Visited the start-up this morning. They develop sensors for machines that work outdoors, and need a driverless four-wheel electric rover to carry them over rough ground in rain, mud and spray. Their first test users are waiting. They plan ten rovers a year, and expect to change the body panels and sensor fit between batches.

What they ask for:

- It must fit a van bay 1,900 mm long, 1,200 mm wide and 900 mm high, antennas included.
- At most 150 kg empty. It carries 20 kg of strapped-on test gear at the rear.
- Top speed 65 km/h, and 50 km on one charge at 25 km/h on firm tracks.
- 60 V supply, to suit their chargers, and 2.5 kW of drive power.
- It climbs short 20% slopes fully loaded, and stays parked without power on a 20 degree slope, facing either way.
- From top speed on dry ground it stops within 70 m, also when the radio link, the computer or the main supply fails. People on either side must be able to stop it by hand.
- It turns round within 7.5 m.
- Ground clearance at least 130 mm at ride height, with at least 70 mm of travel at each wheel.
- They stock quad tyres, 21x8-9 for the front and 20x10-9 for the rear. Wheels fix with four studs on a 110 mm circle.
- Their lidar, 128 mm across and 80 mm high, needs a clear view ahead and to both sides. Two cameras watch the rear. Site rules ask for a red light and a fixing for a flag at the back.
- They will rework the electronics often, so battery and electronics must come out without taking the suspension apart or opening the brake system.

How it is made, and by whom, is open.

## Design

**What 170 kg asks for**

At the limits the rover weighs 150 + 20 = 170 kg, or 1,670 N. I allow 1,000 N on the rear wheels and 700 N on the front. A 20% slope takes 327 N, plus 67 N of rolling resistance at 4%: 394 N. Parking on 20 degrees takes 571 N. For bumps I take three times the static load.

**Wheelbase against turning circle**

The bay would allow a wheelbase of 1,375 mm. With the outer front wheel at 22 degrees, that turns in 7.8 m, which is too wide. I choose 1,134 mm: 1,134 / sin 22° plus 224 mm to the tyre's edge is 3.25 m, so the circle is 6.5 m. The 17 kg battery lies low between the axles.

**One motor on the rear axle**

Two gearless hub motors would each need 51 N m on the slope. One motor geared 8.89 to 1 needs 12.1 N m with 6% losses, and a 14 N m peak is available. At 6,000 rpm this ratio gives 65 km/h.

A single gear pair would need a 151-tooth wheel. At module 2 that is 306 mm across, and with a 7 mm case wall it leaves only 97 mm of ground clearance. Two stages, 17 on 41 and 19 on 70 teeth, keep the ring gear to 144 mm.

The spur gears see their worst load from the spring-applied parking brake on the motor shaft: 23 N m / 10.6 mm = 2,170 N on the first pair's 16 mm face, at module 1.25. That is about 360 MPa at the pinion's tooth root, so they are case-hardened 16MnCr5.

The half shafts are heat-treated 42CrMo4. A 1,500 N wheel load acts 165 mm outside the 24.4 mm neck, which gives 174 MPa.

**Springing each end**

Independent rear wheels would need jointed drive shafts and a frame-mounted differential. A rigid axle on a welded swing arm needs one pivot and one coil-over. The price is that motor and gear case ride unsprung, and that a bump under one rear wheel tilts the frame. The rear wheels move together, about 49 mm each way.

In front, a beam axle would pass each wheel's bump to the other, so I use unequal wishbones with about 40 mm each way. Five pivots share one design: a tube with plastic bushes on a 16 mm stainless pin.

About 500 N of the rear load is sprung. Three times that, through levers of 350 and 193 mm, brings 2,700 N from the rear damper to a 22 × 2 mm cross tube. Taken as simply supported, it sees 1,350 N × 91 mm / 577 mm³ = 213 MPa. The tubes that carry the frame's loads are therefore S355.

The front spindles are 20 mm 42CrMo4. With the whole front load on one wheel in a corner, 700 × 0.8 × 267.5 mm gives 150 N m and 191 MPa.

**Steering that gives way**

The tyre's middle stands 81 mm outside the kingpin line at the ground. Turning it at standstill takes about 27 N m per wheel (0.8 × 350 N × 97 mm, with a 150 mm wide footprint). Through the 58 and 81 mm arms, both wheels ask 39 N m of the stem. The gearmotor gives 40 N m, and 60 at peak.

Keyed solidly to the stem, it would also take every blow: 1,500 N on one tyre comes back as about 87 N m. A tolerance ring between them slips at 80 N m. That is still above the gearmotor's 60 N m peak, so its maker must confirm 80 N m as a shock, or the ring must slip lower. The encoder sits on the stem, so a slip loses no position.

**Stopping without a driver**

Braking by the motor alone would fail with its supply. An 800 N actuator therefore pushes a 16 mm tandem master cylinder, with separate front and rear circuits. At 15 bar the four discs give 710 N with pads at 0.4, or 4.2 m/s². Allowing 0.2 s to notice a silent computer and 0.67 s for a full actuator stroke, the stop takes 55 m.

Two stop buttons and a radio receiver open a two-channel loop that cuts the drive, while steering and brakes stay live. A 1.2 kJ buffer carries the 24 V supply if the main one fails. Full load, 228 W for 5.2 s, uses 1.19 kJ, so the margin is thin. Capacitors fade with age and cold, so the buffer must hold at least twice that, 2.4 kJ, plus what the parking calipers asked for below draw. It must also move forward on the deck, as the rear strap leaves it no height to grow.

**Pieces for ten rovers a year**

Forging or die-casting tools would serve too few pieces. The frame is sawn and bent tube with laser-cut plates, welded and powder coated. Welded forks are 2 mm wider than what they hold, and shims fill the gap. Knuckles are folded from 8 mm plate, with the ball-stud holes reamed after folding.

The gear case is two A356 sand castings with 7 mm side walls and 1.5 degrees of draft; milled from solid, most of the block would become chips. Rims are spun from 2 mm DC01 in halves and welded airtight.

Tyres, bearings, dampers, ball joints, brake calipers, stator and rotor, gearmotor, battery and electronic units are bought. The brake discs and one control board are made to our own design.

**A shell that will change**

Moulds would freeze panels that the customer wants to alter. I print them in PA12 with 3 mm walls, and no pod section is longer than 330 mm. Flat pegs locate bonded joints, and 6.6 mm holes under M5 washers take up the frame's tolerance. The lidar's bracket and the camera wedges unscrew.

**Cables across a moving pivot**

Three 16 mm² phase leads and a screened sensor lead run through one comb on the frame and another on the swing arm, with a slack bow over the pivot. Each passes its own gland into the motor. A hose leads from the gear case's breather up to a cross tube. Left open there, it would draw in spray as the case cools, so it ends inside the tube, which breathes through a 5 mm hole in its underside, above the tray.

**Building it and opening it again**

The welded frame comes first. Steering, front suspension, swing arm and the finished rear axle follow. Battery, deck and electronics are built on an aluminium tray that slides in from the right and takes four M6 screws. Shell and wheels come last.

To remove the tray, take off the front wheels and the pods, unplug the leads, and undo the tray's screws and the two nuts of the brake bracket. Lift the bracket off its studs, with its hoses still closed, and draw the tray out to the left.

**Check against the request**

- Size: met; 1,659 × 1,054 × 799 mm of 1,900 × 1,200 × 900 mm.
- Mass: specified at 136 kg, within the limit, but the parking calipers and the larger buffer have to fit in the 14 kg left; to be confirmed by weighing the first unit.
- Payload: met, on the hoop: three times its weight at the rear end, 210 mm behind the braces, gives 107 MPa in two S355 tubes. It would use up 16 of the rear damper's 27 mm of bump travel, so the damper is threaded far enough for its collar to rise 20 mm and take that back.
- 65 km/h: the gearing allows it, but by calculation it is missed at full load, which needs about 137 N there, while 2.5 kW gives 130 N. Holding it takes 137 × 18.06 / 0.94 = 2,630 W, so I ask the buyer: may the motor exceed 2.5 kW, if its 50 A controller proves able to keep that up, or will a slightly lower loaded speed do? Reaching and holding that speed is to be tested.
- Range: 2,400 Wh at an estimated 33 Wh/km gives 73 km; to be tested.
- 60 V and 2.5 kW: met.
- 20% slope: met on peak torque. The rated torque gives only 155 N, so heating limits the length of a climb; to be tested.
- Parking: met facing uphill on firm ground. The brake gives 23 × 8.89 / 0.2575 = 794 N against 571 N, and the tyres need a grip of at most 571 / (970 × cos 20°) = 0.63. Facing downhill, with an estimated 45% of the weight on the braked rear wheels, the tyres need a grip of 0.76, and more without payload, so this is to be tested even on dry ground. On loose ground this will be missed, also when only one rear wheel slips, because the open differential then lets the other roll. Each of the four discs therefore needs its own spring-applied parking caliper, which lowers the grip needed to tan 20° = 0.36; clamping force, mass, room beside the steering arms inside the front rims, and the release current's load on the buffer have to be worked out. The model below has neither these calipers nor the larger buffer, and it can't be released without them.
- Stopping: 55 m calculated; to be tested, also on the buffer alone. To stay within 70 m, a lost radio link must be noticed within 1 s, which the receiver doesn't yet specify. With the main supply gone, it will be missed when the buffer has faded: at four fifths of its charge, 0.96 kJ lasts only 4.2 of the 5.2 s. The larger buffer's size, and its place and leads on the deck, have to be worked out.
- Hand stops: met, one button on each side of the lidar, 392 mm in from the tyre's side.
- Turning: met, 6.5 m of 7.5 m.
- Clearance: met, about 150 mm under the axle plates before the tyres flatten, for which 20 mm is left above the limit.
- Wheel travel: met in front, about 80 mm against 70 mm. Behind, the wheels move 98 mm but only together, so for a single rear wheel it is missed. Independent rear arms with jointed shafts would cure that, so I ask the buyer whether they are wanted or 98 mm together will do.
- Tyres and studs: met, 21x8-9 and 20x10-9 on four studs at 110 mm.
- Sensors, light and flag: met; nothing ahead or beside reaches the lidar's foot at 610 mm. The shell hides part of the lidar's view to the rear.
- Rain and mud: ball joints, wheel bearings and the tray's electronic units are sealed, but the pivots' plastic bushes are not, and the lidar, light bar, key switch and parking brake have no stated rating, so rated ones or covers must be specified; to be tested.
- Removing the electronics: met, with the front wheels off.

One more weakness is bump steer, estimated at 0.9 degrees at each end of the front travel. The tie rods are too long for the wishbones, so shorter ones, and a guided cross link that joins them to the drop arm, have to be worked out before release.

design.py (build123d, millimetres) builds the pieces and their assembly, and ends with product, the parts list, where each made piece names the folder of its shop programs. Its other words: bodies: what moves as one, the first standing still; joins: how the copies of a body hold; joints: a tree, each at 0 in the pose drawn; stops: copies that meet at the end of a range; loops: pins that close a linkage; couples: gears, screws, belts and cables; rolls: how it runs on the floor; springs: their two ends; cables: drawn only; order: each copy with the way it comes from, and how far; show: about six seconds of the product at work; along: threaded on before the wire is fixed; carries: the load of its use; yearly: how many are made in a year; spec: the ratings, loads, sizes and flows of such a product; drives: what moves each axis; tools: tool points with their payload. Part 1 of 5:

FILE: design.py
"""Four-wheel autonomous rover on a quad chassis: x to the right, y forward, z up, the origin on the floor under the rear axle."""

import math
from functools import cache

from build123d import *


# ---------------------------------------------------------------- Main sizes
WHEELBASE = 1134
REAR_TRACK, FRONT_TRACK = 750, 844
REAR_TYRE_D, REAR_TYRE_W = 515, 265
FRONT_TYRE_D, FRONT_TYRE_W = 535, 210
REAR_AXLE_Z, FRONT_AXLE_Z = REAR_TYRE_D / 2, FRONT_TYRE_D / 2
SIDES = (-1, 1)
HAND = {-1: "left", 1: "right"}

# Each side of the frame lies in an upright plane; the two converge toward the front.
SIDE_X, SIDE_Y, SIDE_YAW = 118, 400, 3.7

LEAD_IN = 0.5  # chamfer on turned edges
EDGE_BREAK = 0.3  # cut edges that a hand meets are tumbled, or broken by so much; not drawn
PITCH = {3: 0.5, 4: 0.7, 5: 0.8, 6: 1, 8: 1.25, 10: 1.5, 12: 1.75, 16: 2}  # ISO 261 coarse
CLEAR = {3: 3.4, 4: 4.5, 5: 5.5, 6: 6.6, 8: 9, 10: 10.5, 12: 13}  # ISO 273
ON_FLOOR = (Align.CENTER, Align.CENTER, Align.MIN)
X, Y, Z = Vector(1, 0, 0), Vector(0, 1, 0), Vector(0, 0, 1)


# ---------------------------------------------------------------- Sketch and feature helpers
def polar(radius, angle, centre=(0, 0)):
    return centre[0] + radius * math.cos(math.radians(angle)), centre[1] + radius * math.sin(math.radians(angle))


def circle_of(pcd, count, start=0, centre=(0, 0)):
    return [polar(pcd / 2, start + 360 * k / count, centre) for k in range(count)]


def grid(across, along, centre=(0, 0)):
    return [(centre[0] + i * across / 2, centre[1] + j * along / 2) for i in SIDES for j in SIDES]


def side_plane(side):
    """One side of the frame: y runs forward along its rails from the foot of the top rail."""
    return Location((side * SIDE_X, SIDE_Y, 0), (0, 0, side * SIDE_YAW))


def on_side(side, along, z, out=0):
    return (side_plane(side) * Pos(side * out, along, z)).position


def side_x(y):
    return SIDE_X - (y - SIDE_Y) * math.tan(math.radians(SIDE_YAW))


def facing(origin, z_dir, x_dir=None):
    """A place whose z axis points along z_dir."""
    return Plane(origin=origin, x_dir=x_dir, z_dir=z_dir).location


def corners(points, radius, closed=False):
    """Straights and arcs through a line of points; radius is one number, or one for each point."""
    points = [Vector(*p) for p in points]
    radii = radius if isinstance(radius, (list, tuple)) else [radius] * len(points)
    turns = []
    for k, p in enumerate(points):
        if not radii[k] or not closed and k in (0, len(points) - 1):
            turns.append([p])
            continue
        back, on = (points[k - 1] - p).normalized(), (points[(k + 1) % len(points)] - p).normalized()
        half = math.radians(back.get_angle(on)) / 2
        run = radii[k] / math.tan(half)
        turns.append([p + back * run, p + (back + on).normalized() * (radii[k] / math.sin(half) - radii[k]), p + on * run])
    edges = []
    for k, turn in enumerate(turns):
        if len(turn) == 3:
            edges.append(Edge.make_three_point_arc(*turn))
        after = turns[(k + 1) % len(turns)][0]
        if (closed or k + 1 < len(turns)) and (after - turn[-1]).length > 1e-6:
            edges.append(Edge.make_line(turn[-1], after))
    return Wire(edges)


def outline(points, radius=0):
    """A flat face with rounded corners."""
    turning = sum(a[0] * b[1] - a[1] * b[0] for a, b in zip(points, [*points[1:], points[0]]))
    if turning < 0:
        points, radius = points[::-1], radius[::-1] if isinstance(radius, (list, tuple)) else radius
    return Face(corners(points, radius, closed=True))


def beside(points, by, closed=False):
    """The line of points moved sideways, to its left."""
    points, moved = [Vector(*p) for p in points], []
    for k, p in enumerate(points):
        before = p - points[k - 1] if k or closed else points[1] - p
        after = points[(k + 1) % len(points)] - p if k + 1 < len(points) or closed else before
        left, left_after = Z.cross(before.normalized()), Z.cross(after.normalized())
        q = p + (left + left_after) * (by / (1 + left.dot(left_after)))
        moved.append((q.X, q.Y))
    return moved


def folded(points, thickness, radius):
    """Section of bent sheet: the points run along one face, and the metal lies to their left."""
    left_turn = [(b[0] - a[0]) * (c[1] - b[1]) > (b[1] - a[1]) * (c[0] - b[0]) for a, b, c in zip(points, points[1:], points[2:])]
    near = [0, *(radius + thickness * turn for turn in left_turn), 0]
    far = [0, *(radius + thickness * (not turn) for turn in left_turn), 0]
    return outline([*points, *beside(points, thickness)[::-1]], near + far[::-1])


def contour(steps, inside=False):
    """(radius, z) points of a turned face. steps: the first z, then (diameter, up to z) or (diameter, end diameter, up to z). Edges get a lead-in."""
    z, points = steps[0], []
    for *diameters, end in steps[1:]:
        points += [p for p in ((diameters[0] / 2, z), (diameters[-1] / 2, end)) if p not in points[-1:]]
        z = end
    metal = 1e3 if inside else 0
    points = [Vector(*p) for p in [(metal, steps[0]), *points, (metal, z)]]
    result = []
    for a, p, b in zip(points, points[1:], points[2:]):
        turn = (p - a).normalized().cross((b - p).normalized()).Z * (-1 if inside else 1)
        size = min(LEAD_IN, (p - a).length / 2, (b - p).length / 2)
        result += [p + (a - p).normalized() * size, p + (b - p).normalized() * size] if turn > 0.99 else [p]
    return [(round(p.X, 4), round(p.Y, 4)) for p in result]


def half_section(outside, bore=None):
    """Half of a turned piece, to be revolved about z."""
    skin = contour(outside)
    core = contour(bore, True) if bore else [(0, skin[0][1]), (0, skin[-1][1])]
    return Plane.XZ * outline(skin + core[::-1])


def rod(diameter, z0, z1):
    return Solid.make_cylinder(diameter / 2, abs(z1 - z0), Plane.XY.offset(min(z0, z1)))


def block(x0, x1, y0, y1, z0, z1):
    return Solid.make_box(abs(x1 - x0), abs(y1 - y0), abs(z1 - z0), Plane((min(x0, x1), min(y0, y1), min(z0, z1))))


def tap_drill(size, pitch=None):
    return round((size - (pitch or PITCH[size])) * 10 + 0.01) / 10


def tapped(size, depth):
    """A blind tapped hole, down from z = 0: the thread, three pitches of core hole and the drill's point."""
    core, floor = tap_drill(size) / 2, -depth - 3 * PITCH[size]
    return Solid.revolve(Plane.XZ * outline([(0, 0), (size / 2, 0), (size / 2, -depth), (core, -depth), (core, floor), (0, floor - 0.6 * core)]), 360, Axis.Z)


def cut(tool, places):
    """Takes the tool out of the part being built, at each place."""
    add([(p if isinstance(p, Location) else Pos(*p)) * tool for p in places], mode=Mode.SUBTRACT)


def holes(diameter, places):
    """Round holes in the sketch being drawn."""
    with Locations(*places):
        Circle(diameter / 2, mode=Mode.SUBTRACT)


def pipe(points, diameter, wall, radius):
    """Section and path of a bent tube."""
    path = corners(points, radius)
    start = Plane(origin=points[0], z_dir=Vector(*points[1]) - Vector(*points[0]))
    return Face(Wire.make_circle(diameter / 2, start), [Wire.make_circle(diameter / 2 - wall, start)]), path


def notch(at, along, diameter):
    """The tube that a tube's end is notched to."""
    return facing(at, along) * rod(diameter, -2 * diameter, 2 * diameter)


def plate(points, radius, thickness, bores=()):
    """A flat piece from its outline and its holes, each (diameter, places)."""
    with BuildPart() as flat:
        with BuildSketch():
            add(outline(points, radius))
            for diameter, places in bores:
                holes(diameter, places)
        extrude(amount=thickness)
    return flat.part


def turned(outside, bore=None):
    with BuildPart() as piece:
        revolve(half_section(outside, bore), Axis.Z)
    return piece.part


def both_sides(points):
    """An outline from its right half."""
    return [*points, *((-x, y) for x, y in points[::-1])]


# ---------------------------------------------------------------- Wheels
RIM_SEAT_D, RIM_WELL_D, RIM_LIP_D, RIM_T = 227.8, 196, 256, 2  # 9 inch AT drop-centre rim, from two spun halves
SEAT_W, SEAT_TAPER = 18, 5  # the bead's seat and its taper in degrees
HUMP_IN, HUMP_H, WELL_IN = 26, 2.6, 44  # the safety hump before it is rounded, and the well's edge, from the flange
BEAD_D = 224  # before it is stretched onto its seat
REAR_RIM_W, FRONT_RIM_W = 203, 152  # 8 and 6 inches between the flanges
STUD_PCD, RIM_BORE = 110, 50  # quad bolt pattern 4 x 110
VALVE_ANGLE, VALVE_Z, VALVE_HOLE = 45, 22, 11.3  # TR412 valve, between two studs
REAR_SHOULDER, FRONT_SHOULDER = 62, 76  # radii
LUG_H, LUG_PITCHES = 11, 18
# Lugs as (across, round the tyre), across in hundredths of the tyre's half width
CENTRE_LUG = [(-5, 28), (2, 32), (16, 27), (35, 6), (44, -20), (38, -26), (24, -23), (6, -4)]
SHOULDER_LUG = [(50, 24), (68, 20), (96, 2), (96, -30), (76, -20), (56, -8)]


def rim_line(width):
    """The open side of a rim half, from the hub face to the lip, and the radii at its corners."""
    well, seat, lip, flange = RIM_WELL_D / 2 - RIM_T, RIM_SEAT_D / 2 - RIM_T, RIM_LIP_D / 2 - RIM_T, width / 2 + RIM_T
    toe = seat - SEAT_W * math.tan(math.radians(SEAT_TAPER))
    points = [(RIM_BORE / 2, RIM_T), (well, RIM_T), (well, flange - WELL_IN), (toe + HUMP_H, flange - HUMP_IN), (toe, flange - SEAT_W), (seat, flange), (lip, flange), (lip, flange + 6)]
    return points, [0, 8, 6, 4, 6, 6, 4, 0]


def valve_place(radius):
    return facing((*polar(radius, VALVE_ANGLE), VALVE_Z), (*polar(-1, VALVE_ANGLE), 0))


def rim_half(width, valve):
    points, radii = rim_line(width)
    tyre_side = [r + RIM_T * way for r, way in zip(radii, (0, 1, -1, 1, -1, -1, 1, 0))]
    with BuildPart() as half:
        revolve(Plane.XZ * outline(points + beside(points, -RIM_T)[::-1], radii + tyre_side[::-1]), Axis.Z)
        cut(rod(CLEAR[10], -1, RIM_T + 1), circle_of(STUD_PCD, 4))
        if valve:
            cut(rod(VALVE_HOLE, -5, 5), [valve_place(RIM_WELL_D / 2)])
    return half.part


@cache
def make_rear_rim_half():
    return rim_half(REAR_RIM_W, valve=True)


@cache
def make_rear_inner_rim_half():
    return rim_half(REAR_RIM_W, valve=False)


@cache
def make_front_rim_half():
    return rim_half(FRONT_RIM_W, valve=True)


@cache
def make_front_inner_rim_half():
    return rim_half(FRONT_RIM_W, valve=False)


def tyre_section(top, half, shoulder, bead):
    """A round crown and two shoulders of that radius, which run on into the side walls and the points of the bead."""
    centre = (math.sqrt((top - shoulder) ** 2 - (half - shoulder) ** 2), half - shoulder)
    start = math.degrees(math.atan2(centre[1], centre[0]))
    arc = [polar(shoulder, a, centre) for a in (start, (start + 90) / 2, 90)]
    edges = [Edge.make_three_point_arc(arc[0], (top, 0), (arc[0][0], -arc[0][1])), Edge.make_line(bead[0], (bead[0][0], -bead[0][1]))]
    for way in SIDES:
        edges.append(Edge.make_three_point_arc(*((r, way * z) for r, z in arc)))
        edges.append(Edge.make_tangent_arc((centre[0], way * half), (-1, 0), (bead[-1][0], way * bead[-1][1])))
        edges += corners([(r, way * z) for r, z in bead], 0).edges()
    return Plane.XZ * Face(Wire(edges))


def tyre(diameter, width, rim_width, shoulder):
    top, half, seat, flange = diameter / 2, width / 2, BEAD_D / 2, rim_width / 2
    heel = [(seat, flange - 6), (RIM_SEAT_D / 2 + 6, flange), (RIM_LIP_D / 2, flange)]
    with BuildPart() as lugs:
        for way in SIDES:
            for shape, shift in ((CENTRE_LUG, 0), (SHOULDER_LUG, 0.55)):
                turn = 360 / LUG_PITCHES * (shift + (way > 0) / 2) + 3
                tangent = Plane(origin=(*polar(top - shoulder - 10, turn), 0), x_dir=Z, z_dir=(*polar(1, turn), 0))
                extrude(tangent * outline([(way * a * half / 100, b) for a, b in shape]), shoulder + 12, dir=tangent.z_dir)
        revolve(tyre_section(top, half + 2, shoulder, heel), Axis.Z, mode=Mode.INTERSECT)
    with BuildPart() as made:
        revolve(tyre_section(top - LUG_H, half, shoulder, heel), Axis.Z)
        with PolarLocations(0, LUG_PITCHES):
            add(lugs.part.solids())
        revolve(tyre_section(top - LUG_H - 8, half - 8, shoulder - 8, [(seat - 1, flange - 16), (seat + 18, flange - 10)]), Axis.Z, mode=Mode.SUBTRACT)
    return made.part


@cache
def make_rear_tyre():
    return tyre(REAR_TYRE_D, REAR_TYRE_W, REAR_RIM_W, REAR_SHOULDER)


@cache
def make_front_tyre():
    return tyre(FRONT_TYRE_D, FRONT_TYRE_W, FRONT_RIM_W, FRONT_SHOULDER)


@cache
def make_tyre_valve():
    with BuildPart() as valve:
        revolve(half_section([-RIM_T - 2, (15, -RIM_T - 0.2), (VALVE_HOLE, 0.4), (14, 8, 12), (7.6, 18), (9.5, 26)]), Axis.Z)
    return valve.part


# ---------------------------------------------------------------- Frame
TUBE_D, TUBE_WALL, TUBE_BEND_R = 25, 2, 50
SMALL_TUBE_D = HOOP_D = 22
BOX, BOX_WALL, BOX_R = 30, 2, 4
RAIL_Z = 232  # middle of the lower rails
RAIL_TOP = RAIL_Z + BOX / 2
RAIL_BACK = -70  # along the side plane
# Top rail as (along the side plane, z)
TOP_RAIL = [(0, RAIL_TOP), (0, 368), (172, 578), (548, 702), (660, 550), (806, 550), (806, RAIL_TOP)]
HOOP_X, HOOP_Z, HOOP_KNEE_Y, HOOP_BACK_Y = 105, 622, 160, 50
HOOP_FOOT = 145  # along the side plane
BRACE_FOOT_Z, BRACE_HEAD_Y = 320, 260
UPPER_CROSS, LOWER_CROSS = 217, 32  # along the side plane
DAMPER_CROSS_Y = 205
NOTCH_SHORT = 7  # a notched tube is sawn this far short of the other's axis, so that its ears are blunt
TAB_T = 4


def rail_leg(k):
    """Start and direction of one straight of the top rail, in (along, z)."""
    a, b = Vector(*TOP_RAIL[k]), Vector(*TOP_RAIL[k + 1])
    return a, (b - a).normalized()


def rail_at(side, along):
    """Point and direction of the top rail's centre line, between its foot and its crest."""
    a, way = rail_leg(1 if along < TOP_RAIL[2][0] else 2)
    z = a.Y + (along - a.X) * way.Y / way.X
    return on_side(side, along, z), on_side(side, along + way.X, z + way.Y) - on_side(side, along, z)


def hoop_at(side, y):
    """Point and direction of the hoop's sloping side."""
    foot, knee = rail_at(side, HOOP_FOOT)[0], Vector(side * HOOP_X, HOOP_KNEE_Y, HOOP_Z)
    return foot + (knee - foot) * ((y - foot.Y) / (knee.Y - foot.Y)), (knee - foot).normalized()


def strut(start, end, diameter, *met):
    """A straight tube between two tubes, each given as (point, direction), of the diameters met: its place, diameter, length and notches."""
    way = (end[0] - start[0]).normalized()
    place = facing(start[0] + way * NOTCH_SHORT, way)
    own = Plane(place)
    notches = [(own.to_local_coords(p), own.to_local_coords(p + d) - own.to_local_coords(p), size) for (p, d), size in zip((start, end), met)]
    return place, diameter, round((end[0] - start[0]).length - 2 * NOTCH_SHORT, 1), notches


STRUTS = {
    "Upper cross tube": strut(rail_at(-1, UPPER_CROSS), rail_at(1, UPPER_CROSS), SMALL_TUBE_D, TUBE_D, TUBE_D),
    "Lower cross tube": strut(rail_at(-1, LOWER_CROSS), rail_at(1, LOWER_CROSS), SMALL_TUBE_D, TUBE_D, TUBE_D),
    "Damper cross tube": strut(hoop_at(-1, DAMPER_CROSS_Y), hoop_at(1, DAMPER_CROSS_Y), SMALL_TUBE_D, HOOP_D, HOOP_D),
    **{f"Brace {HAND[s]}": strut((on_side(s, 0, BRACE_FOOT_Z), Z), hoop_at(s, BRACE_HEAD_Y), SMALL_TUBE_D, TUBE_D, HOOP_D) for s in SIDES},
}


def notched_tube(name):
    _, diameter, length, notches = STRUTS[name]
    with BuildPart() as tube:
        with BuildSketch():
            Circle(diameter / 2)
            Circle(diameter / 2 - TUBE_WALL, mode=Mode.SUBTRACT)
        extrude(amount=length)
        add([notch(*n) for n in notches], mode=Mode.SUBTRACT)
    return tube.part


@cache
def make_upper_cross_tube():
    return notched_tube("Upper cross tube")


TUBE_VENT_D = 5


def under_cross_tube(x):
    """A place on the lower cross tube's centre line, looking down."""
    point = rail_at(1, LOWER_CROSS)[0]
    return facing((x, point.Y, point.Z), -Z)


@cache
def make_lower_cross_tube():  # the gear case breathes into it, and it breathes through its underside
    own = STRUTS["Lower cross tube"][0].inverse()
    with BuildPart() as tube:
        add(notched_tube("Lower cross tube"))
        cut(rod(HOSE_D, 0, SMALL_TUBE_D), [own * under_cross_tube(COMB["breather"])])
        cut(rod(TUBE_VENT_D, 0, SMALL_TUBE_D), [own * under_cross_tube(0)])
    return tube.part


@cache
def make_damper_cross_tube():
    return notched_tube("Damper cross tube")


@cache
def make_brace_left():
    return notched_tube("Brace left")


@cache
def make_brace_right():
    return notched_tube("Brace right")


TOP_RAIL_PATH = [(0, along, z - RAIL_TOP) for along, z in TOP_RAIL]


@cache
def make_top_rail():
    with BuildPart() as rail:
        sweep(*pipe(TOP_RAIL_PATH, TUBE_D, TUBE_WALL, TUBE_BEND_R))
    return rail.part


HOOP_AT = Vector(0, HOOP_BACK_Y, HOOP_Z)
HOOP_PATH = [
    tuple(p - HOOP_AT)
    for s in SIDES
    for p in [rail_at(s, HOOP_FOOT)[0] + hoop_at(s, 0)[1] * NOTCH_SHORT, Vector(s * HOOP_X, HOOP_KNEE_Y, HOOP_Z), Vector(s * HOOP_X, HOOP_BACK_Y, HOOP_Z)][::-s]
]
HOOP_NOTCHES = [(rail_at(s, HOOP_FOOT)[0] - HOOP_AT, rail_at(s, HOOP_FOOT)[1], TUBE_D) for s in SIDES]


@cache
def make_seat_hoop():
    with BuildPart() as hoop:
        sweep(*pipe(HOOP_PATH, HOOP_D, TUBE_WALL, TUBE_BEND_R))
        add([notch(*n) for n in HOOP_NOTCHES], mode=Mode.SUBTRACT)
    return hoop.part


# Suspension pivots: five alike, each a tube with two bushes on a pin between two plates
PIVOT_SPAN, PIVOT_PIN_D, PIVOT_BUSH_D, PIVOT_BUSH_L = 200, 16, 18, 17
SHIM_D, SHIM_T = 25, 1  # each welded fork is wider than its tongue by two shims, picked from 0.5 to 2 to suit
SWING_PIVOT = (350, 300)  # y, z
LOWER_PIVOT, UPPER_PIVOT = (70, 195), (120, 345)  # x, z
BULKHEAD_T, BULKHEAD_BEND = 5, 10
BULKHEAD_BACK, BULKHEAD_FRONT = WHEELBASE - PIVOT_SPAN / 2, WHEELBASE + PIVOT_SPAN / 2  # inner faces
REAR_MEMBER_Y, MIDDLE_MEMBER_Y = SWING_PIVOT[0], 895
TRAY_BOLTS_ALONG = (32, 452)
STEM_AT, STEM_TILT = (1125, 313), 20  # y, z of the drop arm, and the stem's lean to the rear
STEM = Location((0, *STEM_AT), (STEM_TILT, 0, 0))
SHELF_Z, SHELF_HALF, SHELF_HOLE, COLUMN_PCD = 100, 48, 42, 76  # the steering shelf, along the stem
CHARGE_SOCKET_AT, PANEL_HOLE = (0, 408), 22.3  # x, z; 22 mm panel holes
STOP_BUTTON_AT = (135, 1090, TOP_RAIL[4][1] - TUBE_D / 2)  # one each side of the lidar, struck from above
FRONT_HOSE_Z, FRONT_CLIP_X, CLIP_REACH = 256, 92, 11.5  # brake hoses along the front bulkhead; from a clip's hose to its screw
FEED_HOSE_AT, FEED_HOSE_HOLE = (CLIP_REACH, 226), 20  # x, z where the front circuit passes the rear bulkhead
BULKHEAD_TOP, TIE_PLATE_Z = 476, 366
DAMPER_L, DAMPER_STROKE, DAMPER_GAP = 290, 27, 24  # eye to eye at ride height, travel each way, and between the tabs
EYE_R = 14  # metal round a damper bolt


def damper_top(foot, top_across):
    return top_across, foot[1] + math.sqrt(DAMPER_L**2 - (top_across - foot[0]) ** 2)


REAR_DAMPER_FOOT, FRONT_DAMPER_FOOT = (150, 305), (232, 220)  # y, z and x, z
REAR_DAMPER_TOP, FRONT_DAMPER_TOP = damper_top(REAR_DAMPER_FOOT, 235), damper_top(FRONT_DAMPER_FOOT, 172)
LIDAR_BOLTS = [(-30, 520), (30, 520)]  # x, z
LAMP_Y, LAMP_Z, LAMP_L = 37, 551, 320  # its face, its middle and its length
STAY_Y, STAY_W, STAY_T = 74.5, 30, 4
LATCH_Y, LATCH_W, LATCH_TOP, LATCH_T = 180, 26, 662, 5
STRAPS = {"Rear strap": 95, "Middle strap": 270, "Front strap": 411}  # along the side plane
STRAP_W, STRAP_T, STRAP_POD, STRAP_SPINE = 30, 5, 32, 40  # screws lie so far outside and inside the rail


def box_tube(length, start=0, end=0):
    """Square tube along z from 0; start and end are mitres about y."""
    with BuildPart() as tube:
        with BuildSketch(Plane.XY.offset(-BOX)):
            RectangleRounded(BOX, BOX, BOX_R)
            RectangleRounded(BOX - 2 * BOX_WALL, BOX - 2 * BOX_WALL, BOX_R - BOX_WALL, mode=Mode.SUBTRACT)
        extrude(amount=length + 2 * BOX)
        split(bisect_by=Plane((0, 0, 0), z_dir=(-math.tan(math.radians(start)), 0, 1)), keep=Keep.TOP)
        split(bisect_by=Plane((0, 0, length), z_dir=(-math.tan(math.radians(end)), 0, 1)), keep=Keep.BOTTOM)
    return tube.part


ACCESS_D = 12


def wall_holes(places, size=6):
    """Screw holes in one wall of the square tube being built, each with a hole for its head in the wall across."""
    cut(rod(CLEAR[size], 0, BOX) + rod(ACCESS_D, -BOX, 0), [facing((0, 0, z), Y) for z in places])


LOWER_RAIL_HOLES = [along - RAIL_BACK for along in TRAY_BOLTS_ALONG]


def lower_rail_cuts(side):
    return round((BULKHEAD_FRONT - SIDE_Y) / math.cos(math.radians(SIDE_YAW)) - RAIL_BACK, 1), 0, side * SIDE_YAW


def member(y):
    return round(2 * side_x(y) - BOX / math.cos(math.radians(SIDE_YAW)), 1), SIDE_YAW, -SIDE_YAW


def lower_rail(side):
    with BuildPart() as rail:
        add(box_tube(*lower_rail_cuts(side)))
        wall_holes(LOWER_RAIL_HOLES)
    return rail.part


@cache
def make_lower_rail_left():
    return lower_rail(-1)


@cache
def make_lower_rail_right():
    return lower_rail(1)


@cache
def make_rear_member():
    return box_tube(*member(REAR_MEMBER_Y))


@cache
def make_middle_member():
    with BuildPart() as tube:
        add(box_tube(*member(MIDDLE_MEMBER_Y)))
        wall_holes([member(MIDDLE_MEMBER_Y)[0] / 2], 5)  # for a hose clip
    return tube.part


PIVOT_PLATE_T, GUSSET = 6, (26, 36)  # the gusset: wide, high
PIVOT_PLATE_REACH = SIDE_Y - SWING_PIVOT[0] - math.sqrt((TUBE_D / 2) ** 2 - (SIDE_X - PIVOT_SPAN / 2 - PIVOT_PLATE_T) ** 2)  # to the top rail's leg


@cache
def make_pivot_plate():  # welded along its foot, up the top rail's leg and to its gusset
    foot = RAIL_TOP - SWING_PIVOT[1]
    points = [(-BOX / 2, foot), (PIVOT_PLATE_REACH, foot), (PIVOT_PLATE_REACH, 8), (14, 19), (-19, 19), (-19, -20)]
    return plate(points, [0, 0, 0, 20, 17, 20], PIVOT_PLATE_T, [(CLEAR[10], [(0, 0)])])


@cache
def make_pivot_gusset():
    wide, high = GUSSET
    return plate([(0, 0), (wide, 0), (wide, 5), (5, high), (0, high)], 0, TAB_T)


@cache
def make_stop_tab():
    inner = side_x(STOP_BUTTON_AT[1]) - STOP_BUTTON_AT[0] - 8
    return plate([(inner, -20), (22, -20), (22, 20), (inner, 20)], [3, 18, 18, 3], TAB_T, [(PANEL_HOLE, [(0, 0)])])


BULKHEAD_FOOT = LOWER_PIVOT[1] - 18
BULKHEAD_EDGE = [(LOWER_PIVOT[0] + 18, BULKHEAD_FOOT), (106, 215), (106, 280), (UPPER_PIVOT[0] + 18, UPPER_PIVOT[1] - 20), (UPPER_PIVOT[0] + 18, UPPER_PIVOT[1] + 18)]
PIVOT_HOLES = [(s * x, z) for x, z in (LOWER_PIVOT, UPPER_PIVOT) for s in SIDES]
BULKHEAD_WINDOW = (110, 60, 300)  # wide, high, at z


def bulkhead_face(top, top_radii):
    radii = [12, 20, 20, 12, 14, *top_radii]
    with BuildSketch() as face:
        add(outline(both_sides([(x, z - BULKHEAD_FOOT) for x, z in BULKHEAD_EDGE + top]), radii + radii[::-1]))
        with Locations((0, -BULKHEAD_FOOT)):
            holes(CLEAR[10], PIVOT_HOLES)
            with Locations((0, BULKHEAD_WINDOW[2])):
                RectangleRounded(*BULKHEAD_WINDOW[:2], 15, mode=Mode.SUBTRACT)
    return face.sketch


@cache
def make_front_bulkhead():
    with BuildPart() as bulkhead:
        extrude(bulkhead_face([(SHELF_HALF + 10, BULKHEAD_TOP)], [20]), BULKHEAD_T)
        cut(rod(PANEL_HOLE, 0, BULKHEAD_T), [(CHARGE_SOCKET_AT[0], CHARGE_SOCKET_AT[1] - BULKHEAD_FOOT)])
        cut(rod(CLEAR[6], 0, BULKHEAD_T), [(0, FRONT_HOSE_Z - BULKHEAD_FOOT)])  # for the hose tee
        cut(rod(CLEAR[5], 0, BULKHEAD_T), [(s * FRONT_CLIP_X, FRONT_HOSE_Z + CLIP_REACH - BULKHEAD_FOOT) for s in SIDES])
    return bulkhead.part


FRONT_LEG = on_side(1, TOP_RAIL[-1][0], 0)


@cache
def make_tie_plate():  # takes the upper wishbones' braking load from the front bulkhead to the top rails
    points = [(FRONT_LEG.X + 24, 2), (UPPER_PIVOT[0] - 14, BULKHEAD_FRONT - FRONT_LEG.Y - 6), (UPPER_PIVOT[0] - 14, BULKHEAD_FRONT - FRONT_LEG.Y)]
    return plate(both_sides(points), [6, 6, 0, 0, 6, 6], BULKHEAD_T, [(TUBE_D, [(s * FRONT_LEG.X, 0) for s in SIDES])])


REAR_BULKHEAD_AT = Vector(0, BULKHEAD_BACK, BULKHEAD_FOOT)
SHELF = Pos(-REAR_BULKHEAD_AT) * STEM * Pos(0, 0, SHELF_Z)


@cache
def make_rear_bulkhead():  # its top is folded forward as the steering shelf, which reaches the front bulkhead
    slope = math.tan(math.radians(STEM_TILT))
    knee = SHELF.position.Z - SHELF.position.Y * slope
    with BuildPart() as bulkhead:
        extrude(Plane.YZ * folded([(0, 0), (0, knee), (PIVOT_SPAN, knee + PIVOT_SPAN * slope)], BULKHEAD_T, BULKHEAD_BEND), 150, both=True)
        extrude(Plane.XZ * bulkhead_face([(SHELF_HALF, BULKHEAD_EDGE[-1][1]), (SHELF_HALF, BULKHEAD_TOP)], [3, 0]), PIVOT_SPAN + 10, both=True, mode=Mode.INTERSECT)
        with BuildSketch(Plane.XZ):
            with Locations(*[(s * side_x(BULKHEAD_BACK - BULKHEAD_T / 2), RAIL_Z - BULKHEAD_FOOT) for s in SIDES]):
                RectangleRounded(BOX + 0.6, BOX + 0.2, BOX_R - 1)
            with Locations((FEED_HOSE_AT[0], FEED_HOSE_AT[1] - BULKHEAD_FOOT)):
                Circle(FEED_HOSE_HOLE / 2)
        extrude(amount=BULKHEAD_T, mode=Mode.SUBTRACT)
        cut(rod(SHELF_HOLE, -1, BULKHEAD_T + 1), [SHELF])
        cut(rod(CLEAR[6], -1, BULKHEAD_T + 1), [SHELF * Pos(*p) for p in circle_of(COLUMN_PCD, 4, 45)])
    return bulkhead.part


@cache
def make_tower_plate():  # carries both front dampers under the top rails
    x, z = FRONT_DAMPER_TOP
    top = TOP_RAIL[4][1] - z - 2
    with BuildPart() as tower:
        with BuildSketch():
            add(outline(both_sides([(x + EYE_R + 2, -EYE_R), (x + EYE_R + 2, EYE_R), (100, top)]), [12, 12, 5, 5, 12, 12]))
            holes(CLEAR[10], [(s * x, 0) for s in SIDES])
            holes(CLEAR[6], [(a, b - z) for a, b in LIDAR_BOLTS])
            with Locations(*[(s * side_x(WHEELBASE), top + 2) for s in SIDES]):
                SlotCenterToCenter(2.4, TUBE_D, mode=Mode.SUBTRACT)
        extrude(amount=TAB_T)
    return tower.part


@cache
def make_top_damper_tab():
    reach = math.dist(REAR_DAMPER_TOP, tuple(hoop_at(1, DAMPER_CROSS_Y)[0])[1:])
    points = [(-EYE_R, -EYE_R), (reach - 2, -EYE_R), (reach - 2, EYE_R), (-EYE_R, EYE_R)]
    return plate(points, [13, 0, 0, 13], TAB_T, [(CLEAR[10], [(0, 0)]), (SMALL_TUBE_D, [(reach, 0)])])


@cache
def make_latch_bridge():
    high = LATCH_TOP - HOOP_Z
    point, way = hoop_at(1, LATCH_Y)
    with BuildPart() as bridge:
        half = point.X - LATCH_T / 2
        extrude(Plane.XZ * folded([(-half, -high - 10), (-half, -LATCH_T), (half, -LATCH_T), (half, -high - 10)], LATCH_T, LATCH_T), LATCH_W / 2, both=True)
        split(bisect_by=Plane((0, 0, point.Z - LATCH_TOP), z_dir=(0, way.Z, -way.Y)).offset(HOOP_D / 2), keep=Keep.TOP)
        with BuildSketch():
            with Locations((-42, 0), (42, 0)):
                SlotOverall(24, 7)
            with Locations((0, -LATCH_W / 2)):
                RectangleRounded(40, 14, 3)
        extrude(amount=-LATCH_T, mode=Mode.SUBTRACT)
    return bridge.part


FLAG_TAB_AT = (22, HOOP_BACK_Y - HOOP_D / 2, 603)


@cache
def make_flag_tab():
    return plate([(-20, -22), (20, -22), (20, 27), (-20, 27)], 5, TAB_T, [(13, [(0, 0)])])


STAY_STEP = (130, 603)  # x of its first drop, z of its shoulder


@cache
def make_lamp_stay():
    top, (x, z) = HOOP_Z + HOOP_D / 2 - LAMP_Z, STAY_STEP
    with BuildPart() as stay:
        line = [(82, top), (x, top), (x, z - LAMP_Z), (LAMP_L / 2, z - LAMP_Z), (LAMP_L / 2, -15)]
        extrude(Plane.XZ * folded([(a - LAMP_L / 2, b) for a, b in line], STAY_T, STAY_T), STAY_W / 2, both=True)
        cut(rod(CLEAR[6], -1, STAY_T + 1), [facing((0, 0, 0), X)])
    return stay.part


# A comb between the top rails' rear legs holds all that runs to the swing arm and the lamp
COMB_Z, COMB_H, COMB_T = 332, 34, 3
PHASES = ("phase U", "phase V", "phase W")
COMB = {"breather": -94, "motor sensors": -76, **dict(zip(PHASES, (-58, -40, -22))), "brake hose": 20, "parking brake": 43, "lamp": 93}  # x of its grommets
COMB_HOLE = 12
EAR_X, EAR_Z, EAR_HOLE = 68, BULKHEAD_EDGE[-1][1] + COMB_H / 2, 20  # an ear on each shoulder of the rear bulkhead holds what runs forward


def cable_holder(width, seats, hole, foot=COMB_H / 2):
    with BuildPart() as comb:
        with BuildSketch():
            add(outline(both_sides([(width / 2, -foot), (width / 2, COMB_H / 2)])))
            with Locations(*[(x, 0) for x in seats]):
                Circle(hole / 2, mode=Mode.SUBTRACT)
                Rectangle(hole - 2, COMB_H, align=(Align.CENTER, Align.MIN), mode=Mode.SUBTRACT)  # the grommet snaps in with its cable
        extrude(amount=COMB_T)
    return comb.part


@cache
def make_cable_comb():
    return cable_holder(2 * SIDE_X - TUBE_D, COMB.values(), COMB_HOLE)


@cache
def make_cable_ear():
    return cable_holder(COMB_H, [0], EAR_HOLE)


@cache
def make_rail_plug():
    with BuildPart() as plug:
        with BuildSketch():
            RectangleRounded(BOX, BOX, BOX_R)
        extrude(amount=4)
        with BuildSketch():
            RectangleRounded(BOX - 2 * BOX_WALL - 3, BOX - 2 * BOX_WALL - 3, 1)
        extrude(amount=-12)
        with BuildSketch(*[Plane.XY.offset(-z) for z in (3, 7, 11)]):  # ribs, as they lie in the tube
            RectangleRounded(BOX - 2 * BOX_WALL + 0.08, BOX - 2 * BOX_WALL + 0.08, BOX_R - BOX_WALL)
        extrude(amount=1)
    return plug.part


def strap_place(along):
    """The upper face of a strap, where it lies under both top rails."""
    point, way = rail_at(1, along)
    return facing((0, point.Y, point.Z), (0, -way.Z, way.Y), X) * Pos(0, 0, -TUBE_D / 2)


def strap_screws(along, out):
    return [(s * round(rail_at(1, along)[0].X + out), 0) for s in SIDES]


def strap(along):
    half = strap_screws(along, STRAP_POD)[1][0] + 10
    screws = strap_screws(along, STRAP_POD) + strap_screws(along, -STRAP_SPINE)
    return plate(both_sides([(half, -STRAP_W / 2), (half, STRAP_W / 2)]), 5, STRAP_T, [(5, screws)])


@cache
def make_rear_strap():
    return strap(STRAPS["Rear strap"])


@cache
def make_middle_strap():
    return strap(STRAPS["Middle strap"])


@cache
def make_front_strap():
    return strap(STRAPS["Front strap"])


# ---------------------------------------------------------------- Pivots and coil-overs
PIVOT_PIN_HALF, PIVOT_THREAD = PIVOT_SPAN / 2 - SHIM_T, 24
PIVOT_TUBE_HALF = PIVOT_PIN_HALF - 1.1  # the bushes' flanges run on the shims
PIVOT_TUBE = (
    [-PIVOT_TUBE_HALF, (TUBE_D, PIVOT_TUBE_HALF)],
    [-PIVOT_TUBE_HALF, (PIVOT_BUSH_D, 20 - PIVOT_TUBE_HALF), (PIVOT_BUSH_D - 0.2, 17, 21 - PIVOT_TUBE_HALF), (17, PIVOT_TUBE_HALF - 21), (17, PIVOT_BUSH_D - 0.2, PIVOT_TUBE_HALF - 20), (PIVOT_BUSH_D, PIVOT_TUBE_HALF)],
)
PIVOT_PIN = ([-PIVOT_PIN_HALF, (PIVOT_PIN_D, PIVOT_PIN_HALF)], None)
EYE_D, EYE_W, EYE_BORE, EYE_SLEEVE_D = 26, 14, 20, 14  # each eye holds a bonded rubber bush
SPRING_FOOT, SPRING_HEAD, SPRING_D = 80, 258, 52  # along the damper
REAR_SPRING, FRONT_SPRING = (6.5, 10, 210), (5.5, 8, 214)  # wire, active coils, free length


@cache
def make_pivot_tube():
    return turned(*PIVOT_TUBE)


@cache
def make_pivot_pin():
    with BuildPart() as pin:
        revolve(half_section(*PIVOT_PIN), Axis.Z)
        cut(tapped(10, PIVOT_THREAD), [facing(Z * s * PIVOT_PIN_HALF, Z * s) for s in SIDES])
    return pin.part


@cache
def make_pivot_bush():
    return turned([1 - PIVOT_BUSH_L, (PIVOT_BUSH_D + 0.08, 0), (24, 1)], [1 - PIVOT_BUSH_L, (PIVOT_PIN_D + 0.06, 1)])


@cache
def make_damper_bush():
    return turned([-EYE_W / 2, (EYE_BORE + 0.06, EYE_W / 2)], [-EYE_W / 2, (EYE_SLEEVE_D + 0.04, EYE_W / 2)])


@cache
def make_damper_sleeve():  # the bolt clamps it between the tabs, and the rubber twists on it
    half = DAMPER_GAP / 2 - SHIM_T
    return turned([-half, (EYE_SLEEVE_D, half)], [-half, (10.2, half)])


def damper_part(outside, bore, eye_z):
    with BuildPart() as part:
        revolve(half_section(outside), Axis.Z)
        add(facing((0, 0, eye_z), X) * rod(EYE_D, -EYE_W / 2, EYE_W / 2))
        cut(rod(EYE_BORE, -EYE_W, EYE_W), [facing((0, 0, eye_z), X)])
        for diameter, z0, z1 in bore:
            cut(rod(diameter, z0, z1), [(0, 0)])
    return part.part


PISTON = (140, 152)


@cache
def make_damper_body():
    return damper_part([EYE_BORE / 2 + 0.5, (14, 20), (30, 190)], [(24, PISTON[0] - DAMPER_STROKE, PISTON[1] + DAMPER_STROKE), (10.1, PISTON[1], 191)], 0)


@cache
def make_damper_rod():
    return damper_part([PISTON[0], (23.9, PISTON[1]), (10, SPRING_HEAD - 6), (38, SPRING_HEAD), (56, SPRING_HEAD + 5), (14, DAMPER_L - EYE_BORE / 2 - 0.5)], [], DAMPER_L)


def slotted_nut(outside):
    with BuildPart() as nut:
        revolve(half_section(outside, [outside[0], (30, outside[-1][-1])]), Axis.Z)
        with PolarLocations(max(step[-2] for step in outside[1:]) / 2, 6):
            Box(7, 6, 40, mode=Mode.SUBTRACT)  # for the hook spanner
    return nut.part


@cache
def make_spring_collar():
    return slotted_nut([-12, (40, 56, -7), (56, 0), (38, 6)])


@cache
def make_collar_lock_ring():
    return slotted_nut([-18, (44, -12)])


def spring(wire):
    with BuildPart() as coil:
        Cylinder(SPRING_D / 2, SPRING_HEAD - SPRING_FOOT, align=ON_FLOOR)
        Cylinder(SPRING_D / 2 - wire, SPRING_HEAD - SPRING_FOOT, align=ON_FLOOR, mode=Mode.SUBTRACT)
    return coil.part


@cache
def make_rear_spring():
    return spring(REAR_SPRING[0])


@cache
def make_front_spring():
    return spring(FRONT_SPRING[0])


# ---------------------------------------------------------------- Swing arm
BEAM_Y, FORK_X, FORK_T = 105, 135, 5
ARM_FOOT_X, ARM_HEAD_X = 118, 55  # at the beam and at the pivot
ARM_RUN = SWING_PIVOT[0] - BEAM_Y - BOX / 2
ARM_ANGLE = round(math.degrees(math.atan2(ARM_FOOT_X - ARM_HEAD_X, ARM_RUN)), 1)
SWING_TUBE = (round(ARM_RUN / math.cos(math.radians(ARM_ANGLE)), 1), -ARM_ANGLE, -ARM_ANGLE)
SWING_NOTCH = ((0, 0, SWING_TUBE[0]), (math.cos(math.radians(ARM_ANGLE)), 0, -math.sin(math.radians(ARM_ANGLE))), TUBE_D)
SWING_BEAM = (2 * FORK_X, 0, 0)
AXLE_BOLTS, AXLE_BOLT_HOLE = [(16, 50), (62, -5), (36, -62)], 11  # y, z from the axle; wide holes, as both sides are welded
ARM_COMB_AT, ARM_COMB_W = (77, BEAM_Y + 10, 347), 102  # a second comb, on the beam, holds the motor's leads
ARM_COMB = {"motor sensors": -38, **dict(zip(PHASES, (-20, -2, 16))), "parking brake": 38}  # x from its middle


@cache
def make_swing_tube():
    with BuildPart() as tube:
        add(box_tube(*SWING_TUBE))
        add(notch(*SWING_NOTCH), mode=Mode.SUBTRACT)
    return tube.part


@cache
def make_swing_beam():
    with BuildPart() as beam:
        add(box_tube(*SWING_BEAM))
        wall_holes([FORK_X])  # for the hose tee
    return beam.part


@cache
def make_arm_comb():
    return cable_holder(ARM_COMB_W, ARM_COMB.values(), COMB_HOLE, ARM_COMB_AT[2] - SWING_PIVOT[1] - BOX / 2)


@cache
def make_fork_plate():
    points = [(0, 36), (0, 66), (128, 66), (128, 20), (50, -78), (20, -78), (20, -46), (40, -20), (40, 22), (26, 36)]
    return plate(points, [5, 10, 6, 10, 10, 10, 10, 20, 15, 10], FORK_T, [(AXLE_BOLT_HOLE, AXLE_BOLTS)])


@cache
def make_swing_damper_tab():
    back, low = BEAM_Y + BOX / 2 - REAR_DAMPER_FOOT[0], SWING_PIVOT[1] - REAR_DAMPER_FOOT[1]
    return plate([(back, low - 12), (EYE_R, -EYE_R - 3), (EYE_R, EYE_R), (back, low + 12)], [0, 13, 13, 0], TAB_T, [(CLEAR[10], [(0, 0)])])


# ---------------------------------------------------------------- Gears and splines
FINAL_M, RING_TEETH, LAY_PINION_TEETH = 2, 70, 19
FIRST_M, LAY_GEAR_TEETH, MOTOR_TEETH = 1.25, 41, 17
BEVEL_M, SIDE_GEAR_TEETH, SPIDER_TEETH, BEVEL_FACE = 3, 16, 10, 9
SMALL_SPLINE, HUB_SPLINE = 17, 27  # teeth of module 1
SPLINE_ANGLE = 25
BACKLASH, SPLINE_PLAY, SPLINE_PRESS = 0.1, 0.2, -0.02  # a spline's play between the flanks: sliding, and pressed on
REDUCTION = RING_TEETH / LAY_PINION_TEETH * LAY_GEAR_TEETH / MOTOR_TEETH


def half_tooth(module, teeth, radius, pressure=20, backlash=BACKLASH):
    """Half the angle that an involute tooth fills at that radius."""
    def involute(angle):
        return math.tan(angle) - angle

    base = module * teeth / 2 * math.cos(math.radians(pressure))
    at_pitch = (math.pi / 2 - backlash / module) / teeth + involute(math.radians(pressure))
    return math.degrees(at_pitch - involute(math.acos(min(base / radius, 1))))


def tooth_gaps(module, teeth, pressure=20):
    """The gaps that a hob cuts, with a tooth on +x."""
    pitch = module * teeth / 2
    root, base = pitch - 1.25 * module, pitch * math.cos(math.radians(pressure))
    low, high = max(root, base), pitch + 1.2 * module
    flank = [(r, 180 / teeth - half_tooth(module, teeth, r, pressure)) for r in (low, (low + high) / 2, high)]
    high, wide = flank[-1][0], min(flank[-1][1], 175 / teeth)
    flank[-1] = (high, wide)
    edges = [Edge.make_three_point_arc(*(polar(r, s * a) for r, a in flank)) for s in SIDES]
    edges.append(Edge.make_line(polar(high, wide), polar(high, -wide)))
    floor = [polar(r, s * flank[0][1]) for s in SIDES for r in sorted({low, root})[::s]]
    gap = Face(Wire([*edges, *corners(floor, 0).edges()]))
    return [Rot(0, 0, (k + 0.5) * 360 / teeth) * gap for k in range(teeth)]


def hob(module, teeth, z0, z1, pressure=20):
    """Cuts the teeth into the part being built."""
    add([Solid.extrude(Pos(0, 0, z0) * gap, Z * (z1 - z0)) for gap in tooth_gaps(module, teeth, pressure)], mode=Mode.SUBTRACT)


def spline_bore(teeth, play=SPLINE_PLAY):
    """Outline of the broached hole for a spline of module 1."""
    radii = [teeth / 2 + k for k in ((-0.8, 0.2, 1.15) if play > 0 else (-0.8, -0.45, 0, 0.55, 1.15))]
    return [polar(r, 360 * k / teeth + s * half_tooth(1, teeth, r, SPLINE_ANGLE, BACKLASH - play)) for k in range(teeth) for s in SIDES for r in radii[::-s]]


def broach(teeth, z0, z1, play=SPLINE_PLAY):
    """Opens the pilot hole of the part being built to a spline."""
    add(Solid.extrude(Pos(0, 0, z0) * outline(spline_bore(teeth, play)), Z * (z1 - z0)), mode=Mode.SUBTRACT)


def spline_pilot(teeth):
    return teeth - 1.75


def keyway(width, length, floor, z):
    """A round-ended keyway on the +x side of a shaft."""
    return Solid.extrude(Plane(origin=(floor, 0, z), x_dir=Z, z_dir=X) * outline(both_sides([(length / 2, -width / 2), (length / 2, width / 2)]), width / 2), X * width)


def mesh(angle, teeth, mate_teeth, toward):
    """The turn of a gear that meshes with one turned by angle, and lies in that direction from it."""
    return toward + 180 + 180 / mate_teeth - (angle - toward) * teeth / mate_teeth


# ---------------------------------------------------------------- Rear axle: z runs along it to the right, x forward, y up
AXLE = facing((0, 0, REAR_AXLE_Z), X, Y)
MOTOR_R, MOTOR_ANGLE = 114, 142
FINAL_CENTRES, FIRST_CENTRES = FINAL_M * (RING_TEETH + LAY_PINION_TEETH) / 2, FIRST_M * (LAY_GEAR_TEETH + MOTOR_TEETH) / 2
LAY_ANGLE = MOTOR_ANGLE - math.degrees(math.acos((FINAL_CENTRES**2 + MOTOR_R**2 - FIRST_CENTRES**2) / (2 * FINAL_CENTRES * MOTOR_R)))
MOTOR_AT, LAY_AT = polar(MOTOR_R, MOTOR_ANGLE), polar(FINAL_CENTRES, LAY_ANGLE)
CASE_R, MOTOR_D, CASE_WALL, CASE_DRAFT = 83, 128, 7, 1.5
CASE_DEPTH, CASE_FLOOR = {-1: 32, 1: 42}, {-1: 26, 1: 33}  # outside and inside, from the joint
MOTOR_PAD_D, MOTOR_PAD_H, SPOT_FACE_D = 124, 1, 14
NECK_D, NECK_Z, NECK_PCD, SPIGOT_D, SPIGOT_L = 96, 72, 80, 50, 4
CARRIER_BEARING_Z, AXLE_SEAL_Z = 41, 61  # inner faces
LAY_BEARING_Z = {-1: 26, 1: 24}  # inner faces
CASE_BOSS_D, CASE_BOSS_H = 17, 26
CASE_SCREWS = [polar(CASE_R + 3, a) for a in (62, 8, -48, -100, -138)] + [polar(MOTOR_D / 2 + 3, a, MOTOR_AT) for a in (78, 135, 192)]
CASE_DOWELS = [polar(CASE_R + 3, a) for a in (35,)] + [polar(MOTOR_D / 2 + 3, 163, MOTOR_AT)]
DOWEL_D, DOWEL_PILOT, DOWEL_SLIDE, DOWEL_SLOT_W = 6, 5.8, 1, 6.04  # in the right half the first dowel stands in a slot that points at the second
DOWEL_WAY = (Vector(*CASE_DOWELS[1]) - Vector(*CASE_DOWELS[0])).normalized()
CASE_PORTS, CASE_PORT_Z, CASE_PORT_R = (82, -74), -13, 94  # breather and drain; 0.25 l of gear oil, in which the carrier dips, go in through the breather's hole
TIE_PCD, TIE_START = 115, 60  # the motor's tie screws
MOTOR_SPIGOT_L = 3
BEARINGS = {"6003": (17, 35, 10), "6004": (20, 42, 12), "6005": (25, 47, 12), "6006": (30, 55, 13), "6202": (15, 35, 11)}
AXLE_SEAL, MOTOR_SEAL = (20, 35, 7), (25, 40, 7)
END_FLOAT = 0.1  # behind each bearing in the case
CORD, GROOVE_W, GROOVE_DEPTH, MOTOR_RING_D = 2, 2.5, 1.55, 60  # O-rings, squeezed by 22%


def case_outline(inset):
    """Round the ring gear and the motor, like a belt."""
    big, small = CASE_R - inset, MOTOR_D / 2 - inset
    turn = math.degrees(math.acos((big - small) / MOTOR_R))
    near, far = [polar(big, MOTOR_ANGLE + a) for a in (turn, 180, -turn)], [polar(small, MOTOR_ANGLE + a, MOTOR_AT) for a in (-turn, 0, turn)]
    return Face(Wire([Edge.make_three_point_arc(*near), Edge.make_line(near[2], far[0]), Edge.make_three_point_arc(*far), Edge.make_line(far[2], near[0])]))


def seal_line(side):
    """Where an O-ring lies: in the left half's joint face, and in the right half's motor pad."""
    if side < 0:
        return case_outline(CASE_WALL / 2).outer_wire()
    return Wire.make_circle(MOTOR_RING_D / 2, Plane((*MOTOR_AT, CASE_DEPTH[1])))


def seal_groove(side):
    line = seal_line(side)
    inner, outer = sorted((line.offset_2d(k * GROOVE_W / 2) for k in SIDES), key=lambda wire: wire.length)
    return Solid.extrude(Face(outer, [inner]), -Z * GROOVE_DEPTH)


@cache
def make_case_o_ring():
    line = seal_line(-1)
    with BuildPart() as o_ring:
        sweep(Face(Wire.make_circle(CORD / 2, Plane(line @ 0, z_dir=line % 0))), line)
    return o_ring.part


@cache
def make_motor_o_ring():
    with BuildPart() as o_ring:
        Torus(MOTOR_RING_D / 2, CORD / 2)
    return o_ring.part


def boss(at, diameter, z0, z1, rounded=0):
    """A cast boss that narrows from z0 to its diameter at z1."""
    foot = diameter / 2 + abs(z1 - z0) * math.tan(math.radians(CASE_DRAFT))
    cone = Solid.make_cone(foot, diameter / 2, abs(z1 - z0), Plane(origin=(*at, z0), x_dir=(0.6, 0.8, 0), z_dir=Z * (z1 - z0)))
    return cone.fillet(rounded, cone.edges().group_by(Axis.Z)[-(z1 > z0)]) if rounded else cone


def case_room(side, stock=0):
    """The inside of a half of the gear case, which a sand core forms."""
    floor, slope = CASE_FLOOR[side], math.tan(math.radians(CASE_DRAFT))
    with BuildPart() as room:
        extrude(Pos(0, 0, -side * (stock + 1)) * case_outline(CASE_WALL - (stock + 1) * slope), floor + stock + 1, dir=Z * side, taper=CASE_DRAFT)
        fillet(room.edges().group_by(Axis.Z)[-(side > 0)], 3)
        if side < 0:
            add(boss((0, 0), 122, 1 - floor, -CARRIER_BEARING_Z + 1, 3))  # room for the carrier's flange
        else:
            add(boss(LAY_AT, 52, floor + 1, LAY_BEARING_Z[1]), mode=Mode.SUBTRACT)
            add([boss(p, 16, floor + 1, LAY_BEARING_Z[1]) for p in circle_of(TIE_PCD, 4, TIE_START, MOTOR_AT)], mode=Mode.SUBTRACT)
        add(boss((0, 0), 44, side * (floor - 1), side * (CARRIER_BEARING_Z + 10), 3))
        add([boss(p, CASE_BOSS_D - 2, side * (floor + 1), -side * (stock + 2)) for p in CASE_SCREWS + CASE_DOWELS], mode=Mode.SUBTRACT)
    return room.part

def case_skin(side, stock=0):
    """Its outside as cast, with that much stock on the faces that are milled."""
    depth, slope = CASE_DEPTH[side], math.tan(math.radians(CASE_DRAFT))
    with BuildPart() as half:
        extrude(Pos(0, 0, -side * stock) * case_outline(-stock * slope), depth + stock - MOTOR_PAD_H * (side > 0), dir=Z * side, taper=CASE_DRAFT)
        if side < 0:
            fillet(half.edges().group_by(Axis.Z)[0], 4)
            add(Solid.make_cone(CASE_R - 6, NECK_D / 2 - 2, 32, Plane((0, 0, 1 - depth), z_dir=-Z)))
            add(boss(LAY_AT, 48, 1 - depth, -depth - 12, 3))
            add(boss(MOTOR_AT, 30, 1 - depth, -depth - 5, 3))
            add([boss(polar(CASE_PORT_R - 7, a), 21, stock, -CASE_BOSS_H) for a in CASE_PORTS])
        else:
            add(boss(MOTOR_AT, MOTOR_PAD_D, depth - 2, depth + stock))
        add(boss((0, 0), NECK_D, side * (depth - 2), side * (NECK_Z + stock)))
        add([boss(p, CASE_BOSS_D, -side * stock, side * (CASE_BOSS_H + 1.5)) for p in CASE_SCREWS])
        add([boss(p, CASE_BOSS_D - 2, -side * stock, side * 18) for p in CASE_DOWELS])
    return half.part


CASE_AXLE_BORE = [20, (BEARINGS["6006"][1], CARRIER_BEARING_Z + BEARINGS["6006"][2] + END_FLOAT), (46, CARRIER_BEARING_Z + 15), (26, AXLE_SEAL_Z), (AXLE_SEAL[1], NECK_Z - SPIGOT_L), (SPIGOT_D, NECK_Z + 1)]
DOWEL_DEPTH, CASE_THREAD, NECK_THREAD, TIE_THREAD, PORT_THREAD = 9, 16, 14, 12, 8
LAY_RELIEF_D, PINION_HOLE_D = 27, 28


def case_mouths(side):
    """The seats that have a lead-in: centre, diameter, distance from the joint, and whether they open outward."""
    inner = [((0, 0), BEARINGS["6006"][1], CASE_FLOOR[1] if side > 0 else CARRIER_BEARING_Z - 1, -1), (LAY_AT, BEARINGS["6202"][1], LAY_BEARING_Z[side], -1)]
    outer = [((0, 0), SPIGOT_D, NECK_Z, 1), ((0, 0), AXLE_SEAL[1], NECK_Z - SPIGOT_L, 1), (MOTOR_AT, SPIGOT_D, CASE_DEPTH[1], 1)]
    return inner + outer[:2 + (side > 0)]


def case_half(side):
    def out(z):
        return facing((0, 0, side * z), Z * side, X)

    with BuildPart() as half:
        add(case_skin(side))
        add(case_room(side), mode=Mode.SUBTRACT)
        starts = [CASE_AXLE_BORE[0], *(z for _, z in CASE_AXLE_BORE[1:])]
        for start, (diameter, end) in zip(starts, CASE_AXLE_BORE[1:]):
            cut(rod(diameter, start, end), [out(0)])
        for centre, diameter, z, way in case_mouths(side):
            cut(Solid.make_cone(diameter / 2 - 1, diameter / 2 + LEAD_IN, 1 + LEAD_IN), [Pos(*centre) * facing(Z * side * (z - way * (1 + LEAD_IN)), Z * side * way, X)])
        seat = LAY_BEARING_Z[side] + BEARINGS["6202"][2] + END_FLOAT
        cut(rod(BEARINGS["6202"][1], 10, seat) + rod(LAY_RELIEF_D, 10, seat + 1), [Pos(*LAY_AT) * out(0)])
        cut(tapped(6, NECK_THREAD), [Pos(*p) * out(NECK_Z) for p in circle_of(NECK_PCD, 6, 30)])
        cut(rod(DOWEL_D, -1, DOWEL_DEPTH) + rod(DOWEL_PILOT, 0, DOWEL_DEPTH + 1), [Pos(*p) * out(0) for p in CASE_DOWELS])
        add(seal_groove(side), mode=Mode.SUBTRACT)
        if side < 0:
            cut(rod(CLEAR[6], -CASE_BOSS_H - 1, 1), CASE_SCREWS)
            cut(rod(SPOT_FACE_D, -CASE_BOSS_H - 20, -CASE_BOSS_H), CASE_SCREWS)
            cut(rod(PORT_THREAD, -CASE_PORT_R + CASE_R - 10, 0) + block(-20, 20, -12, 12, 0, 5), [radial(CASE_PORT_R, a, CASE_PORT_Z) for a in CASE_PORTS])
        else:
            cut(rod(6, 0, CASE_THREAD) + rod(tap_drill(6), 0, CASE_BOSS_H + 2), CASE_SCREWS)
            with BuildSketch(Plane((*CASE_DOWELS[0], 0), DOWEL_WAY, Z)):
                SlotCenterToCenter(DOWEL_SLIDE, DOWEL_SLOT_W)
            extrude(amount=DOWEL_DEPTH, mode=Mode.SUBTRACT)
            cut(rod(PINION_HOLE_D, 10, CASE_DEPTH[1]) + rod(SPIGOT_D, CASE_DEPTH[1] - MOTOR_SPIGOT_L, CASE_DEPTH[1]), [MOTOR_AT])
            cut(tapped(5, TIE_THREAD), [(*p, CASE_DEPTH[1]) for p in circle_of(TIE_PCD, 4, TIE_START, MOTOR_AT)])
    return half.part


@cache
def make_gear_case_left():
    return case_half(-1)


@cache
def make_gear_case_right():
    return case_half(1)


@cache
def make_breather():
    with BuildPart() as breather:
        revolve(half_section([-10, (PORT_THREAD, 0), (8, 12), (13, 22)]), Axis.Z)
        add(hexagon(13, 0, 5))
    return breather.part


# The differential
CARRIER_D, CARRIER_BORE, CARRIER_FLANGE_D, CARRIER_PCD = 76, 62, 110, 94
RING_BOLTS, OIL_HOLE_D, OIL_HOLE_Z = circle_of(CARRIER_PCD, 6, 30), 10, 12
RING_Z, CARRIER_JOINT, CAP_T = (-18, 0), -26, 6
SIDE_GEAR_BACK, SIDE_GEAR_HUB, CROSS_PIN_D = 22, 28, 12
SIDE_WASHER_D, SIDE_WASHER_T, SPIDER_WASHER_D, SPIDER_SEAT_R = 42, 1, 21, 33  # bronze thrust washers: flat behind the side gears, spherical behind the spiders
SIDE_GEAR_SEAT = SIDE_GEAR_BACK + SIDE_WASHER_T
SPIDER_SEAT_HALF = math.sqrt(SPIDER_SEAT_R**2 - (CARRIER_BORE / 2) ** 2)
CARRIER_END = CARRIER_BEARING_Z + BEARINGS["6006"][2]
CARRIER = (
    [CARRIER_JOINT, (CARRIER_FLANGE_D, RING_Z[0]), (CARRIER_D, 24), (CARRIER_D, 56, 31), (37, CARRIER_BEARING_Z), (30, CARRIER_END)],
    [CARRIER_JOINT, (CARRIER_BORE, SIDE_GEAR_SEAT), (SIDE_GEAR_HUB, 33), (21, CARRIER_END)],
)
CARRIER_CAP = (
    [-CARRIER_END, (30, -CARRIER_BEARING_Z), (37, CARRIER_JOINT - CAP_T), (CARRIER_FLANGE_D, CARRIER_JOINT), (CARRIER_BORE - 0.04, -SIDE_GEAR_SEAT)],
    [-CARRIER_END, (21, -33), (SIDE_GEAR_HUB, -SIDE_GEAR_SEAT)],
)
CROSS_PIN = ([0.5 - CARRIER_D / 2 + 0.1, (CROSS_PIN_D - 0.02, CARRIER_D / 2 - 0.6)], None)
